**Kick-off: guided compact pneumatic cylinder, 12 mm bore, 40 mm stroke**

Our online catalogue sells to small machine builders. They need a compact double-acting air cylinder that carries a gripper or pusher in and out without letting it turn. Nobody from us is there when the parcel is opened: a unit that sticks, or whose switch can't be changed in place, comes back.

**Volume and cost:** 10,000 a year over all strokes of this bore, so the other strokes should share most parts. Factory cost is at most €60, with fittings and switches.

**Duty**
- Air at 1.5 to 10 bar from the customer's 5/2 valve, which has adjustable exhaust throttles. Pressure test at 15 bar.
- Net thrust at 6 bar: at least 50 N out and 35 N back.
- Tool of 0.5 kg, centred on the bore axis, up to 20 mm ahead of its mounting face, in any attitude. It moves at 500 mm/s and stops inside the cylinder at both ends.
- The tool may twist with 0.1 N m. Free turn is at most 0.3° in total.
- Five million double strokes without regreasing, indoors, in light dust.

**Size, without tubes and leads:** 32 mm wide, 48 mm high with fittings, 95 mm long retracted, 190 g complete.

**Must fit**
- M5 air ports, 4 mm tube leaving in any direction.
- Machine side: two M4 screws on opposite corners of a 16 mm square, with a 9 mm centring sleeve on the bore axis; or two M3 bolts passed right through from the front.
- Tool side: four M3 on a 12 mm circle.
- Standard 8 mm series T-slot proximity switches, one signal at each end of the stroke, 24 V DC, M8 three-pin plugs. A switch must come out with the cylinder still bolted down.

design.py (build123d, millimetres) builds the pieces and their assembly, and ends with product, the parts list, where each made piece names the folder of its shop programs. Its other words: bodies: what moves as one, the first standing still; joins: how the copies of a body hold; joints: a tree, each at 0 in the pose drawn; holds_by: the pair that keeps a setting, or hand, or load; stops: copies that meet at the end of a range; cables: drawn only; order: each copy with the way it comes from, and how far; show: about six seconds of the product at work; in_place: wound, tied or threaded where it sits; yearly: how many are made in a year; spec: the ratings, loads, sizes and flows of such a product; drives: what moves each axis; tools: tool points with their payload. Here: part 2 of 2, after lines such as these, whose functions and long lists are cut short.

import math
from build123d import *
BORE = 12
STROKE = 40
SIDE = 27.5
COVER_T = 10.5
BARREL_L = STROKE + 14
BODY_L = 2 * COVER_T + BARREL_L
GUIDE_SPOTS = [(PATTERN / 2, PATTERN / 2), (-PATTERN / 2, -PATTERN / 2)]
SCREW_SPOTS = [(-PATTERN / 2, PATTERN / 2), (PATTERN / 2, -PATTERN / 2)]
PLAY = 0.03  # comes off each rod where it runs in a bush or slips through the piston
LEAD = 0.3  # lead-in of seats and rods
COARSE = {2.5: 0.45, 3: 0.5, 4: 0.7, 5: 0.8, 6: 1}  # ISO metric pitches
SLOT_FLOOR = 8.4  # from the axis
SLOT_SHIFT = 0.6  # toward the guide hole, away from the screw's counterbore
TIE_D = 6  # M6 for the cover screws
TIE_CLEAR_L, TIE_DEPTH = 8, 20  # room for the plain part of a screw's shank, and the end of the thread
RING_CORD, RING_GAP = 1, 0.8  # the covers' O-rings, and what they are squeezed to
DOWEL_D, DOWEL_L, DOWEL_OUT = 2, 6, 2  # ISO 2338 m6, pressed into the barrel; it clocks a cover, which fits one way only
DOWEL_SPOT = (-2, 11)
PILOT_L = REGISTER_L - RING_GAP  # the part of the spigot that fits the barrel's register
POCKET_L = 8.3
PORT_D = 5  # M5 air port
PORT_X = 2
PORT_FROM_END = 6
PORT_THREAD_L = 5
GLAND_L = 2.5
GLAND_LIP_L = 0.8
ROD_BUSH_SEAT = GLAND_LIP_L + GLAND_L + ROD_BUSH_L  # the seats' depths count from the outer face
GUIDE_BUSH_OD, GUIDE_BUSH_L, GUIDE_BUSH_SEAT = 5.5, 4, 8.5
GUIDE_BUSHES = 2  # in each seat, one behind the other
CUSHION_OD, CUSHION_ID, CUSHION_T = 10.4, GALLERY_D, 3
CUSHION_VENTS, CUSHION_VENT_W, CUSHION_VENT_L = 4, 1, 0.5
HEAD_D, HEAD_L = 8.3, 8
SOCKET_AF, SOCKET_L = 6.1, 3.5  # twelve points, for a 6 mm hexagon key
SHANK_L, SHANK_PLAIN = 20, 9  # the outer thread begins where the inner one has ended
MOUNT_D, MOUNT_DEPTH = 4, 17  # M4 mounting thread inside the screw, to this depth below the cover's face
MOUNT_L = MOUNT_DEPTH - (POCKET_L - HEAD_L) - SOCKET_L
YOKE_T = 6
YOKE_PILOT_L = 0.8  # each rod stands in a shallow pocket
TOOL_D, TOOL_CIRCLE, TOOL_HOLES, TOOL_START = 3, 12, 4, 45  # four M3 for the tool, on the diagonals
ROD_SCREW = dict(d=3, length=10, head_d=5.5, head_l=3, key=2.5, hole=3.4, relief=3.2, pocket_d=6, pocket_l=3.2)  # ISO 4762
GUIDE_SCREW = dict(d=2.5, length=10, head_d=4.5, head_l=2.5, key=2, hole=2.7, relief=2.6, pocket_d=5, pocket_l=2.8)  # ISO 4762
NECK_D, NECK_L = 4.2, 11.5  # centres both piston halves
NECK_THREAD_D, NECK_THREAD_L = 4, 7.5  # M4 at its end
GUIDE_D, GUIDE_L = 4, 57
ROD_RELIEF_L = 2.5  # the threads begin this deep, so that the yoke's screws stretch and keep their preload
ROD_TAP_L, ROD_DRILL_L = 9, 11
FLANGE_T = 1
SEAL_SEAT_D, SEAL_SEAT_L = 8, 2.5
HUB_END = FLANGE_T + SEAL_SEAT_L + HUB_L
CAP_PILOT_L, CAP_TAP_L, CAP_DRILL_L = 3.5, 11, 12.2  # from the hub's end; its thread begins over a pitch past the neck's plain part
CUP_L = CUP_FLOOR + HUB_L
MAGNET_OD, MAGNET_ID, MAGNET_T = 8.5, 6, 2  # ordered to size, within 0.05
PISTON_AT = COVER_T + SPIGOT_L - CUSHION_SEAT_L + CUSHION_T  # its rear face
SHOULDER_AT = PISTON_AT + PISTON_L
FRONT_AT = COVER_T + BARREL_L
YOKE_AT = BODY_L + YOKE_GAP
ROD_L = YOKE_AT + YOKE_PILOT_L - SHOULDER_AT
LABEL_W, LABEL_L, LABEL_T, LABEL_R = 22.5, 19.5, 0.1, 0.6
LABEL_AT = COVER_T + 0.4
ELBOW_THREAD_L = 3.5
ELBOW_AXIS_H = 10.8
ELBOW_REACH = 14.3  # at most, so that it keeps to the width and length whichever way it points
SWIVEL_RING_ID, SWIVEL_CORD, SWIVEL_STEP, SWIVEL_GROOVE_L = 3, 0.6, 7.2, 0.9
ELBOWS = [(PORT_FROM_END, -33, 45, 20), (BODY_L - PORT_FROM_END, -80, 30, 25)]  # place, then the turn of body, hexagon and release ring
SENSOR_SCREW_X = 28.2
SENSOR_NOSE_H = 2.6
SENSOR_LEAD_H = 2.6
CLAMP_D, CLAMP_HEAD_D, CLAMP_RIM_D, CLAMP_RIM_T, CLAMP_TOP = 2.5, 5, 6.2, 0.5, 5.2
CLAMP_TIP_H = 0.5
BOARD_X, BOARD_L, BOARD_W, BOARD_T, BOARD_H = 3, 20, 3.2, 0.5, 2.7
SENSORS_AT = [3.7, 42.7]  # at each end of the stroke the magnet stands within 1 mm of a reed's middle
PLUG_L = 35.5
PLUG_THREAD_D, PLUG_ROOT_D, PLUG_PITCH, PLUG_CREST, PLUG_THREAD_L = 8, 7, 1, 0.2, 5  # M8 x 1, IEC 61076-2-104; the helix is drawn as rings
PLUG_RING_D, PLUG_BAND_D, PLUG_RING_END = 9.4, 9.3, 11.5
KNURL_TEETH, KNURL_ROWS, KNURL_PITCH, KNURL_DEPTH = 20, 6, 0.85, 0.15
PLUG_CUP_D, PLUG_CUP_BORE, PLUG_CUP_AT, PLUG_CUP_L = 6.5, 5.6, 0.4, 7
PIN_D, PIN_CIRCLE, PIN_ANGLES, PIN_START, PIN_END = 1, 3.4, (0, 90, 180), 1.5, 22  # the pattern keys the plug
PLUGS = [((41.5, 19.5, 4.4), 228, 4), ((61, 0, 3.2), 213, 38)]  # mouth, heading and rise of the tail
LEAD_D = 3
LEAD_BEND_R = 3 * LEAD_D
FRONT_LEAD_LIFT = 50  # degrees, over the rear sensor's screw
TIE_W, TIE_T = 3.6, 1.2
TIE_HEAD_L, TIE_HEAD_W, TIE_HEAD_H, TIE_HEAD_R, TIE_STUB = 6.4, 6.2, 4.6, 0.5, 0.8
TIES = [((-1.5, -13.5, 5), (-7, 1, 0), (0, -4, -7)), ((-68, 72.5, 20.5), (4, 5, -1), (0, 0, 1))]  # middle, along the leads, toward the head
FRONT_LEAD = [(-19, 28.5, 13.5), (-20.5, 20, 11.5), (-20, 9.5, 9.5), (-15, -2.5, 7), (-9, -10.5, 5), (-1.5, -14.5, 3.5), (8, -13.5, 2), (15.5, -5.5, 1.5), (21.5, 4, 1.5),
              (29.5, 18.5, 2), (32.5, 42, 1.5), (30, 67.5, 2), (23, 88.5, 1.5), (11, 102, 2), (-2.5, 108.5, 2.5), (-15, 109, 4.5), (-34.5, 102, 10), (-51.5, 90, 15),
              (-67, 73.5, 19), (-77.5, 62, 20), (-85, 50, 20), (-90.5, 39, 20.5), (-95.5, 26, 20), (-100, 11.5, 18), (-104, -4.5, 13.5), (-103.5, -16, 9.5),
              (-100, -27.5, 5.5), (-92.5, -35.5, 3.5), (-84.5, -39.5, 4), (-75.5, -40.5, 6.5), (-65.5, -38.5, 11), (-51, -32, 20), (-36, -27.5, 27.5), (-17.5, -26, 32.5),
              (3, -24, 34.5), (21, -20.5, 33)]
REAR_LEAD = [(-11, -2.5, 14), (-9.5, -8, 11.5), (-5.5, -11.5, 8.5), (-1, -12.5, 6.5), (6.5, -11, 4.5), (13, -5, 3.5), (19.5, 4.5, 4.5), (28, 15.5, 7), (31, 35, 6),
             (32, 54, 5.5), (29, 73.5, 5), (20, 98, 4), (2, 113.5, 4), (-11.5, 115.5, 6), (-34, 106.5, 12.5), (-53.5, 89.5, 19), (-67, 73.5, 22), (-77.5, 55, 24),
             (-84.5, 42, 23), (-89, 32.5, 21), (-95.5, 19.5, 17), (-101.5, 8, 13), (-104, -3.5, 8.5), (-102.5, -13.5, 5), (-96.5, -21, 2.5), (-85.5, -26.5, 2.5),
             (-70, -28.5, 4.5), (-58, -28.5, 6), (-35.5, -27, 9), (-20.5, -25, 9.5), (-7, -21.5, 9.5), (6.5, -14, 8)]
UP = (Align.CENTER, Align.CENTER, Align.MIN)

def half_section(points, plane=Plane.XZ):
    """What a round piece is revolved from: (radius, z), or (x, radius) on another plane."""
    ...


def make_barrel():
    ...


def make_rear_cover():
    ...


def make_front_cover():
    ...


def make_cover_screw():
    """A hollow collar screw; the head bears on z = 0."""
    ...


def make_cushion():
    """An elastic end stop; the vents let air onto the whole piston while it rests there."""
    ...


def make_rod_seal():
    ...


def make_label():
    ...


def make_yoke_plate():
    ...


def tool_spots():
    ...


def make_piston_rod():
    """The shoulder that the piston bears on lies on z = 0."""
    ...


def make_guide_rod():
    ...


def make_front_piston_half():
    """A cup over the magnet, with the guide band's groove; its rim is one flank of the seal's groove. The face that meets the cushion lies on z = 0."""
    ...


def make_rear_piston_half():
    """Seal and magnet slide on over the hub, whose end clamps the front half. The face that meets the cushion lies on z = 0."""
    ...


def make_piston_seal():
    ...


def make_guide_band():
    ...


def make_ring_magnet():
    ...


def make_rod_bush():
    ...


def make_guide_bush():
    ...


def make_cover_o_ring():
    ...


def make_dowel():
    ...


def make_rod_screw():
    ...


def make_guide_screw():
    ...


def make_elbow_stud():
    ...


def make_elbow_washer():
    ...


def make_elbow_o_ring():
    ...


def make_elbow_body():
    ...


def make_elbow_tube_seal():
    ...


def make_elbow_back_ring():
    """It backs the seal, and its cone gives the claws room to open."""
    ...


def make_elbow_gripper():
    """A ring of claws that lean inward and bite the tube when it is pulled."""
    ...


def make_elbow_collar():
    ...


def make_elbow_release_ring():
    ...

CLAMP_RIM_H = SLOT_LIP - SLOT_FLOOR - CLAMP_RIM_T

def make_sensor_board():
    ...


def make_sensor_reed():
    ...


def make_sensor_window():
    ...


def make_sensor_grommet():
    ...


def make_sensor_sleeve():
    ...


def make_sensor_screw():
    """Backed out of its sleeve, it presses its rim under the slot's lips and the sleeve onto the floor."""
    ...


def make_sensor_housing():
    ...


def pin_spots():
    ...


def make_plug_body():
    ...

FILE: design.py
def make_plug_coupling():
    r, root, bore, grip = PLUG_THREAD_D / 2, PLUG_ROOT_D / 2, PLUG_CUP_D / 2 + PLAY, PLUG_RING_D / 2
    crests = [p for z in range(0, PLUG_THREAD_L, PLUG_PITCH) for p in ((root, z), (r, z + (PLUG_PITCH - PLUG_CREST) / 2), (r, z + (PLUG_PITCH + PLUG_CREST) / 2))]
    band = PLUG_THREAD_L + KNURL_ROWS * KNURL_PITCH
    with BuildPart() as ring:
        for row in range(KNURL_ROWS + 1):  # crossed knurl
            with BuildSketch(Plane.XY.offset(PLUG_THREAD_L + row * KNURL_PITCH)):
                Polygon(*[Vector(grip - KNURL_DEPTH * ((k + row) % 2), 0).rotate(Axis.Z, 180 * k / KNURL_TEETH) for k in range(2 * KNURL_TEETH)], align=None)
        loft(ruled=True)
        revolve(half_section([(0, 0), *crests, (root, PLUG_THREAD_L), (root, band), (PLUG_BAND_D / 2, band), (PLUG_BAND_D / 2, PLUG_RING_END - LEAD), (grip - LEAD, PLUG_RING_END), (0, PLUG_RING_END)]), Axis.Z)
        Cylinder(bore, PLUG_RING_END, align=UP, mode=Mode.SUBTRACT)
    return ring.part


def make_plug_pins():
    with BuildPart() as pins:
        with BuildSketch(Plane.XY.offset(PIN_START)):
            with Locations(*pin_spots()):
                Circle(PIN_D / 2)
        extrude(amount=PIN_END - PIN_START)
    return pins.part


def make_cable_tie():
    """Drawn tight round two leads that run along z, one beside the other on x; the head lies toward +x."""
    r, across = LEAD_D / 2, LEAD_D + TIE_T / 2
    with BuildPart() as tie:
        with BuildSketch():
            SlotCenterToCenter(LEAD_D, LEAD_D + 2 * TIE_T)
            with Locations((LEAD_D / 2, 0)):
                Rectangle(r + TIE_T, r + TIE_T, align=(Align.MIN, Align.MIN))
            SlotCenterToCenter(LEAD_D, LEAD_D, mode=Mode.SUBTRACT)
        extrude(amount=TIE_W / 2, both=True)
        with BuildPart() as head:
            with Locations((across, r + TIE_HEAD_H / 2, 0)):
                Box(TIE_HEAD_L, TIE_HEAD_H, TIE_HEAD_W)
            fillet(head.edges(), TIE_HEAD_R)
            with Locations((across, r + TIE_HEAD_H, 0)):
                Box(2 * TIE_T, 2 * TIE_T, TIE_W + 2 * LEAD, mode=Mode.SUBTRACT)
            with Locations((across, r + TIE_HEAD_H + TIE_STUB, 0)):
                Box(TIE_T, TIE_HEAD_H, TIE_W, align=(Align.CENTER, Align.MAX, Align.CENTER))  # the tail, cut short
    return tie.part


# ---- Where things stand: the bore runs along +y, the rear face lies on y = 0
def along(z, x=0, y=0, flip=False):
    return Plane((0, 0, SIDE / 2), x_dir=(-1, 0, 0), z_dir=(0, 1, 0)).location * Pos(x, y, z) * Rot(0, 180 * flip, 0)


def port(y, turn):
    return Pos(-PORT_X, y, SIDE) * Rot(0, 0, turn)


def slot(y):
    return Plane((-SLOT_FLOOR, y, SIDE / 2 + SLOT_SHIFT), x_dir=(0, 1, 0), z_dir=(-1, 0, 0)).location


def plug_place(mouth, heading, rise):
    return Pos(*mouth) * Rot(0, 0, heading) * Rot(0, 90 - rise, 0)


def tie_place(middle, way, head):
    way = Vector(way).normalized()
    return Plane(middle, x_dir=Vector(head) - way * way.dot(Vector(head)), z_dir=way).location


def point(place, x=0, y=0, z=0):
    return [round(v, 3) for v in (place * Pos(x, y, z)).position]


def lead(sensor_at, lift, path, plug):
    """From the sensor's board, out of the slot by a bend of lift degrees, along the path, to the plug's pins."""
    turn, place = math.radians(lift), slot(sensor_at)
    bend = [point(place, -LEAD_BEND_R * math.sin(turn), 0, SENSOR_LEAD_H + LEAD_BEND_R * (1 - math.cos(turn)))] if lift else []
    start = [point(place, x, 0, SENSOR_LEAD_H) for x in (BOARD_X, 0)] + bend
    spots = start + [list(p) for p in path] + [point(plug_place(*plug), z=z) for z in (PLUG_L, PIN_END)]
    steps = [(Vector(b) - Vector(a)).normalized() for a, b in zip(spots, spots[1:])]
    ways = [steps[0], steps[0], *(a + b for a, b in zip(steps[1:-2], steps[2:-1])), steps[-1], steps[-1]]
    ways[len(start) - 1] = steps[0].rotate(Axis.Z, -lift)
    bodies = ["slide" if y > YOKE_AT + YOKE_T and abs(x) < SIDE / 2 + LEAD_D else "frame" for x, y, _ in spots]
    return {"d": LEAD_D, "finish": "#4a4b4d rubber", "through": [[body, p, list(w.normalized())] for body, p, w in zip(bodies, spots, ways)]}


if __name__ == "__main__":
    cover_screw, cushion, cover_ring, dowel = make_cover_screw(), make_cushion(), make_cover_o_ring(), make_dowel()
    guide_bush, guide_rod, guide_screw = make_guide_bush(), make_guide_rod(), make_guide_screw()
    stud, washer, swivel_ring, elbow = make_elbow_stud(), make_elbow_washer(), make_elbow_o_ring(), make_elbow_body()
    tube_seal, back_ring, gripper, collar, release = make_elbow_tube_seal(), make_elbow_back_ring(), make_elbow_gripper(), make_elbow_collar(), make_elbow_release_ring()
    housing, board, reed, window, sleeve, clamp = make_sensor_housing(), make_sensor_board(), make_sensor_reed(), make_sensor_window(), make_sensor_sleeve(), make_sensor_screw()
    grommet, plug_body, coupling, pins, tie = make_sensor_grommet(), make_plug_body(), make_plug_coupling(), make_plug_pins(), make_cable_tie()
    cushion_floor, ring_at = PISTON_AT - CUSHION_T, COVER_T + PILOT_L + RING_GAP / 2
    assembly = Compound(children=[
        along(COVER_T) * make_barrel(),  # Barrel-1
        along(0) * make_rear_cover(),  # Rear cover-1
        along(FRONT_AT) * make_front_cover(),  # Front cover-1
        *[along(POCKET_L, x, y, True) * cover_screw for x, y in SCREW_SPOTS],  # Cover screw
        *[along(BODY_L - POCKET_L, x, y) * cover_screw for x, y in SCREW_SPOTS],  # Cover screw
        *[along(z, *DOWEL_SPOT) * dowel for z in (COVER_T - DOWEL_OUT, FRONT_AT + DOWEL_OUT - DOWEL_L)],  # Dowel
        *[along(z) * cover_ring for z in (ring_at, BODY_L - ring_at)],  # Cover O-ring
        along(cushion_floor) * cushion,  # Cushion-1
        along(BODY_L - cushion_floor, flip=True) * cushion,  # Cushion-2
        along(BODY_L - ROD_BUSH_SEAT) * make_rod_bush(),  # Rod bush-1
        *[along(BODY_L - GUIDE_BUSH_SEAT + k * GUIDE_BUSH_L, x, y) * guide_bush for k in range(GUIDE_BUSHES) for x, y in GUIDE_SPOTS],  # Guide bush
        along(BODY_L - GLAND_LIP_L - GLAND_L) * make_rod_seal(),  # Rod seal-1
        Pos(0, LABEL_AT + LABEL_L / 2, SIDE) * make_label(),  # Label-1
        along(SHOULDER_AT) * make_piston_rod(),  # Piston rod-1
        along(SHOULDER_AT, flip=True) * make_front_piston_half(),  # Front piston half-1
        along(PISTON_AT) * make_rear_piston_half(),  # Rear piston half-1
        along(PISTON_AT + FLANGE_T + SEAL_SEAT_L / 2) * make_piston_seal(),  # Piston seal-1
        along(SHOULDER_AT - CUP_L / 2) * make_guide_band(),  # Guide band-1
        along(PISTON_AT + FLANGE_T + SEAL_SEAT_L + MAGNET_T / 2) * make_ring_magnet(),  # Ring magnet-1
        *[along(YOKE_AT + YOKE_PILOT_L - GUIDE_L, x, y) * guide_rod for x, y in GUIDE_SPOTS],  # Guide rod
        along(YOKE_AT) * make_yoke_plate(),  # Yoke plate-1
        along(YOKE_AT + YOKE_T - ROD_SCREW["pocket_l"]) * make_rod_screw(),  # Rod screw-1
        *[along(YOKE_AT + YOKE_T - GUIDE_SCREW["pocket_l"], x, y) * guide_screw for x, y in GUIDE_SPOTS],  # Guide screw
        *[port(y, hexagon) * stud for y, _, hexagon, _ in ELBOWS],  # Elbow stud
        *[port(y, 0) * washer for y, *_ in ELBOWS],  # Elbow washer
        *[port(y, 0) * Pos(0, 0, SWIVEL_STEP + SWIVEL_GROOVE_L / 2) * swivel_ring for y, *_ in ELBOWS],  # Elbow O-ring
        *[port(y, turn) * elbow for y, turn, *_ in ELBOWS],  # Elbow body
        *[port(y, turn) * tube_seal for y, turn, *_ in ELBOWS],  # Elbow tube seal
        *[port(y, turn) * back_ring for y, turn, *_ in ELBOWS],  # Elbow back ring
        *[port(y, turn) * gripper for y, turn, *_ in ELBOWS],  # Elbow gripper
        *[port(y, turn) * collar for y, turn, *_ in ELBOWS],  # Elbow collar
        *[port(y, turn) * Pos(0, 0, ELBOW_AXIS_H) * Rot(roll, 0, 0) * Pos(0, 0, -ELBOW_AXIS_H) * release for y, turn, _, roll in ELBOWS],  # Elbow release ring
        *[slot(y) * housing for y in SENSORS_AT],  # Sensor housing
        *[slot(y) * board for y in SENSORS_AT],  # Sensor board
        *[slot(y) * reed for y in SENSORS_AT],  # Sensor reed
        *[slot(y) * window for y in SENSORS_AT],  # Sensor window
        *[slot(y) * grommet for y in SENSORS_AT],  # Sensor grommet
        *[slot(y) * Pos(SENSOR_SCREW_X, 0, 0) * sleeve for y in SENSORS_AT],  # Sensor sleeve
        *[slot(y) * Pos(SENSOR_SCREW_X, 0, 0) * clamp for y in SENSORS_AT],  # Sensor screw
        *[plug_place(*plug) * plug_body for plug in PLUGS],  # Plug body
        *[plug_place(*plug) * coupling for plug in PLUGS],  # Plug coupling
        *[plug_place(*plug) * pins for plug in PLUGS],  # Plug pins
        *[tie_place(*place) * tie for place in TIES],  # Cable tie
    ])


def thread(d, start, end, male=False):
    return {"male": male, "d": d, "pitch": COARSE[d], "from": list(start), "to": list(end)}


def made(folder, material, finish, **more):
    return {"folder": folder, "material": material, "finish": finish, **more}


def bought(name, material, finish, grams, **more):
    return {"bought": name, "material": material, "finish": finish, "grams": grams, **more}


def unit(pieces, n):
    return [f"{piece}-{n}" for piece in pieces]


ELBOW = "push-in elbow M5, 4 mm tube, swivelling, miniature, reach 14.3 mm at most, 10 bar"
SENSOR = "magnetic cylinder sensor for T-slot, reed, 3-wire, normally open, 10 to 30 V DC, 0.5 A, with LED"
PLUG = "moulded cable plug M8 A, 3 pins, straight, 60 V, 3 A"
ELBOW_FIXED = ["Elbow stud", "Elbow washer", "Elbow O-ring"]
ELBOW_TURNING = ["Elbow body", "Elbow tube seal", "Elbow back ring", "Elbow gripper", "Elbow collar", "Elbow release ring"]
SENSOR_PARTS = ["Sensor housing", "Sensor board", "Sensor reed", "Sensor window", "Sensor grommet", "Sensor sleeve", "Sensor screw"]
PLUG_PARTS = ["Plug body", "Plug coupling", "Plug pins"]
PROFILE, ANODISED = "aluminium 6063-T6", "anodised aluminium"
FORWARD, BACK, ABOVE = [0, 1, 0], [0, -1, 0], [0, 0, 1]


def port_thread(z):
    return thread(PORT_D, (PORT_X, SIDE / 2, z), (PORT_X, SIDE / 2 - PORT_THREAD_L, z))


def push(bar):
    return round(bar / 10 * math.pi * BORE**2 / 4)


product = {
    "name": "Guided compact pneumatic cylinder, 12 mm bore, 40 mm stroke",
    "yearly": 10000,  # an estimate, for this bore in all strokes, which differ only in the length of barrel and rods
    "pieces": {
        "Barrel": made("barrel", PROFILE, ANODISED, threads=[thread(TIE_D, (x, y, abs(z - TIE_CLEAR_L)), (x, y, abs(z - TIE_DEPTH))) for x, y in SCREW_SPOTS for z in (0, BARREL_L)]),
        "Rear cover": made("rear_cover", PROFILE, ANODISED, threads=[port_thread(PORT_FROM_END)]),
        "Front cover": made("front_cover", PROFILE, ANODISED, threads=[port_thread(COVER_T - PORT_FROM_END)]),
        "Yoke plate": made("yoke_plate", "aluminium 6061-T6", ANODISED, threads=[thread(TOOL_D, (x, y, YOKE_T), (x, y, 0)) for x, y in tool_spots()]),
        "Cover screw": made("cover_screw", "bolt steel 23MnB4", "zinc steel",
                            threads=[thread(TIE_D, (0, 0, -SHANK_PLAIN), (0, 0, -SHANK_L), True), thread(MOUNT_D, (0, 0, HEAD_L - SOCKET_L), (0, 0, HEAD_L - SOCKET_L - MOUNT_L))]),
        "Piston rod": made("piston_rod", "stainless steel 303", "stainless steel",
                           threads=[thread(NECK_THREAD_D, (0, 0, -NECK_L), (0, 0, NECK_THREAD_L - NECK_L), True), thread(ROD_SCREW["d"], (0, 0, ROD_L - ROD_RELIEF_L), (0, 0, ROD_L - ROD_TAP_L))]),
        "Guide rod": made("guide_rod", "stainless steel 303", "stainless steel", threads=[thread(GUIDE_SCREW["d"], (0, 0, GUIDE_L - ROD_RELIEF_L), (0, 0, GUIDE_L - ROD_TAP_L))]),
        "Front piston half": made("front_piston_half", "aluminium 6061-T6", "aluminium"),
        "Rear piston half": made("rear_piston_half", "aluminium 6061-T6", "aluminium", threads=[thread(NECK_THREAD_D, (0, 0, HUB_END - CAP_PILOT_L), (0, 0, HUB_END - CAP_TAP_L))]),
        "Piston seal": made("piston_seal", "TPU", "#2f6fb5 rubber"),
        "Rod seal": made("rod_seal", "TPU", "#2f6fb5 rubber"),
        "Cushion": made("cushion", "TPU", "#d8c890 rubber"),
        "Guide band": made("guide_band", "acetal (POM)", "white plastic", flexible=True),
        "Label": made("label", "PET", "#e4e4e2 plastic"),
        "Ring magnet": bought("ring magnet 8.5 x 6 x 2, magnetised along, neodymium", "neodymium magnet", "nickel", 0.42),
        "Rod bush": bought("wrapped composite bush 6 x 8 x 4", "mild steel strip with sintered bronze and PTFE lining", "tin-plated steel", 0.65),
        "Guide bush": bought("wrapped composite bush 4 x 5.5 x 4", "mild steel strip with sintered bronze and PTFE lining", "tin-plated steel", 0.34),
        "Cover O-ring": {"bought": "ORING 12x1", "material": "rubber NBR"},
        "Dowel": {"bought": "ISO2338 2x6"},
        "Rod screw": {"bought": "ISO4762 M3x10", "finish": "zinc steel"},
        "Guide screw": {"bought": "ISO4762 M2.5x10", "finish": "zinc steel"},
        "Elbow stud": bought(ELBOW, "brass", "#8d867c metal", 2.4, threads=[thread(PORT_D, (0, 0, 0), (0, 0, -ELBOW_THREAD_L), True)]),
        "Elbow washer": bought(ELBOW, "steel coated with NBR", "black plastic", 0.1),
        "Elbow O-ring": bought(ELBOW, "rubber NBR", "black rubber", 0.01),
        "Elbow body": bought(ELBOW, "pbt", "black plastic", 0.6),
        "Elbow tube seal": bought(ELBOW, "rubber NBR", "black rubber", 0.04),
        "Elbow back ring": bought(ELBOW, "pom", "#1f6fe0 plastic", 0.02),
        "Elbow gripper": bought(ELBOW, "stainless steel", "stainless steel", 0.02),
        "Elbow collar": bought(ELBOW, "brass", "nickel", 0.3),
        "Elbow release ring": bought(ELBOW, "pom", "#1f6fe0 plastic", 0.17),
        "Sensor housing": bought(SENSOR, "pa12", "#2f58a8 plastic", 0.6),
        "Sensor board": bought(SENSOR, "FR4", "green plastic", 0.07),
        "Sensor reed": bought(SENSOR, "glass", "clear", 0.06),
        "Sensor window": bought(SENSOR, "pa12", "#8a7232 plastic", 0.01),
        "Sensor grommet": bought(SENSOR, "pur", "#35383a rubber", 0.01),
        "Sensor sleeve": bought(SENSOR, "brass", "brass", 0.15, threads=[thread(CLAMP_D, (0, 0, SENSOR_NOSE_H), (0, 0, 0))]),
        "Sensor screw": bought(SENSOR, "stainless steel", "nickel", 0.45, threads=[thread(CLAMP_D, (0, 0, CLAMP_RIM_H), (0, 0, CLAMP_TIP_H), True)]),
        "Plug body": bought(PLUG, "pur", "#4d574e plastic", 1.8),
        "Plug coupling": bought(PLUG, "brass, nickel plated", "nickel", 2.2),
        "Plug pins": bought(PLUG, "brass, gold plated", "gold", 0.4),
        "Cable tie": bought("cable tie 3.6 x 140, nylon, 180 N", "pa66", "black plastic", 0.3, flexible=True),
    },
    "bodies": {
        "frame": ["Barrel-1"],
        "slide": ["Piston rod-1", "Front piston half-1", "Rear piston half-1", "Piston seal-1", "Guide band-1", "Ring magnet-1",
                  "Guide rod-1", "Guide rod-2", "Yoke plate-1", "Rod screw-1", "Guide screw-1", "Guide screw-2"],
        "rear elbow": unit(ELBOW_TURNING, 1),
        "front elbow": unit(ELBOW_TURNING, 2),
    },
    "joins": [
        ["Rod bush-1", "Front cover-1", "press"], *[[f"Guide bush-{n + 1}", "Front cover-1", "press"] for n in range(GUIDE_BUSHES * len(GUIDE_SPOTS))],
        ["Dowel-1", "Barrel-1", "press"], ["Dowel-2", "Barrel-1", "press"],
        ["Cushion-1", "Rear cover-1", "snap"], ["Cushion-2", "Front cover-1", "snap"],
        ["Rod seal-1", "Front cover-1", "snap"], ["Guide band-1", "Front piston half-1", "snap"],
        ["Label-1", "Barrel-1", "glue"], ["Ring magnet-1", "Rear piston half-1", "glue"],
        # medium-strength threadlocker
        ["Rear piston half-1", "Piston rod-1", "glue"], ["Rod screw-1", "Piston rod-1", "glue"], *[[f"Guide screw-{n}", f"Guide rod-{n}", "glue"] for n in (1, 2)],
        *[[f"Cover screw-{n}", "Barrel-1", "glue"] for n in (1, 2, 3, 4)],
    ],
    "joints": [
        {"name": "stroke", "type": "slide", "on": "frame", "moves": "slide", "at": [0, BODY_L, SIDE / 2], "axis": FORWARD, "range": [0, STROKE]},
        *[{"name": f"{end} swivel", "type": "hinge", "on": "frame", "moves": f"{end} elbow", "at": point(port(y, 0), z=SWIVEL_STEP), "axis": ABOVE, "holds_by": [f"Elbow O-ring-{n}", f"Elbow body-{n}"]}
          for n, end, (y, *_) in zip((1, 2), ("rear", "front"), ELBOWS)],
    ],
    "stops": [{"joint": "stroke", "at": 0, "between": ["Rear piston half-1", "Cushion-1"]}, {"joint": "stroke", "at": STROKE, "between": ["Front piston half-1", "Cushion-2"]}],
    # The forces are those of the outward stroke at 6 and 10 bar; the return gives 51 and 85 N, and the seals take about 7 N either way
    "drives": [{"joint": "stroke", "by": ["Barrel-1", "Piston seal-1"], "rated": push(6), "peak": push(10), "speed": 500, "brake": False}],  # the speed is an estimate: with the payload it brings 0.07 J to a cushion
    "tools": [{"on": "Yoke plate-1", "at": [0, YOKE_AT + YOKE_T, SIDE / 2], "payload_kg": 0.5}],

    # Air: 1.5 to 10 bar from the machine's 5/2 valve, by 4 mm tubes; the rear elbow drives the yoke out, the front one draws it back. Vented, it has no force and holds no load.
    # The valve must have a throttle in each exhaust, set so that the yoke arrives with 0.07 J at most: 500 mm/s with the payload, 1900 mm/s bare. Unthrottled, the cushions are overloaded.
    # A soft-start valve stands ahead of the 5/2 valve. Where the tool could drop, a pilot-operated check valve with a hand bleed sits close to each port. The connection plan in the box shows them all.
    # 24 V DC from the machine's controller, 0.5 A a sensor at most: plug pin 1 is +24 V, pin 3 is 0 V, pin 4 goes to an input. Each lead has three cores of 0.14 mm2.
    # The first lead serves the front sensor (yoke out), the second the rear one (yoke in). There is no motor, brake or encoder; the fuse and the stop button belong to the machine.
    "cables": [lead(SENSORS_AT[1], FRONT_LEAD_LIFT, FRONT_LEAD, PLUGS[1]), lead(SENSORS_AT[0], 0, REAR_LEAD, PLUGS[0])],
    "order": [
        {"put": ["Barrel-1"]},
        {"put": ["Dowel-1"], "from": BACK, "travel": 10},
        {"put": ["Dowel-2"], "from": FORWARD, "travel": 10},
        {"group": "piston cap", "steps": [
            {"put": ["Rear piston half-1"]},
            {"put": ["Piston seal-1"], "from": FORWARD, "travel": 10},
            {"put": ["Ring magnet-1"], "from": FORWARD, "travel": 10}]},
        {"group": "piston", "steps": [
            {"put": ["Piston rod-1"]},
            {"put": ["Front piston half-1"], "from": BACK, "travel": 15},
            {"put": ["Guide band-1"], "from": BACK, "travel": 15},
            {"put": ["@piston cap"], "from": BACK, "travel": 15}]},  # 1.6 N m, the rod held by its flats: 2000 N, and 1150 N once settled, against a blow of 450 N
        {"put": ["@piston"], "from": FORWARD, "travel": 65},  # bore and seals greased; through a tapered fitting sleeve that stands in the register and centres the lips on the lead-in
        {"group": "front end", "steps": [
            {"put": ["Front cover-1"]},
            {"put": ["Rod bush-1"], "from": FORWARD, "travel": 15},
            {"put": ["Guide bush-1", "Guide bush-2"], "from": FORWARD, "travel": 15},
            {"put": ["Guide bush-3", "Guide bush-4"], "from": FORWARD, "travel": 15},
            {"put": ["Rod seal-1"], "from": FORWARD, "travel": 10},
            {"put": ["Cushion-2"], "from": BACK, "travel": 10},
            {"put": ["Cover O-ring-2"], "from": BACK, "travel": 10}]},
        {"put": ["@front end"], "from": FORWARD, "travel": 25},  # over a thin fitting sleeve, which keeps the rod's flats off the seal's lips
        {"put": ["Cover screw-3", "Cover screw-4"], "from": FORWARD, "travel": 30},  # all four at 3.5 N m
        {"group": "rear end", "steps": [
            {"put": ["Rear cover-1"]},
            {"put": ["Cushion-1"], "from": FORWARD, "travel": 10},
            {"put": ["Cover O-ring-1"], "from": FORWARD, "travel": 10}]},
        {"put": ["@rear end"], "from": BACK, "travel": 15},
        {"put": ["Cover screw-1", "Cover screw-2"], "from": BACK, "travel": 30},
        {"group": "yoke", "steps": [
            {"put": ["Yoke plate-1"]},
            {"put": ["Guide rod-1", "Guide rod-2"], "from": BACK, "travel": 10},
            {"put": ["Guide screw-1", "Guide screw-2"], "from": FORWARD, "travel": 15}]},  # run in lightly, each rod held by its socket
        {"put": ["@yoke"], "from": FORWARD, "travel": 60},
        # Retracted, the guide rods take their spacing from the bushes; a key through the rear cover then holds each while its screw gets 0.55 N m.
        {"put": ["Rod screw-1"], "from": FORWARD, "travel": 15},  # 1.2 N m, the rod held by its flats: 2000 N, and 1200 N once settled
        {"put": ["Label-1"], "from": ABOVE, "travel": 10},
        *[{"put": unit(ELBOW_FIXED + ELBOW_TURNING, n), "from": ABOVE, "travel": 10} for n in (1, 2)],
        {"put": unit(SENSOR_PARTS, 2), "from": BACK, "travel": 80},
        {"put": unit(SENSOR_PARTS, 1), "from": BACK, "travel": 40},
        *[{"put": unit(PLUG_PARTS, n), "from": ABOVE, "travel": 20} for n in (1, 2)],
        {"put": ["Cable tie-1", "Cable tie-2"], "in_place": "tied"},
    ],
    "show": [{"move": {"rear swivel": -55, "front swivel": 60}, "seconds": 1},
             *[{"move": {"stroke": place}, "seconds": seconds} for place in (STROKE, 0, STROKE, 0) for seconds in (0.7, 0.3)],
             {"move": {"rear swivel": 0, "front swivel": 0}, "seconds": 1}],
    "spec": {
        "grams": 165,
        "volts": 24,
        "loads": [{"in": "Barrel-1", "bar": 10}],
        "flows": [{"of": "air", "bar": 10, "in": point(port(y, turn), ELBOW_REACH - 1, 0, ELBOW_AXIS_H), "out": point(along(z), 0, (CUSHION_OD + BORE) / 4), "bore": 1.5}
                  for (y, turn, *_), z in zip(ELBOWS, (PISTON_AT - CUSHION_VENT_L, BODY_L / 2))],
        "mates": [["Rear cover-1", "M5"], ["Front cover-1", "M5"], ["Cover screw-1", "M4"], ["Yoke plate-1", "PCD 12"]],
    },
}
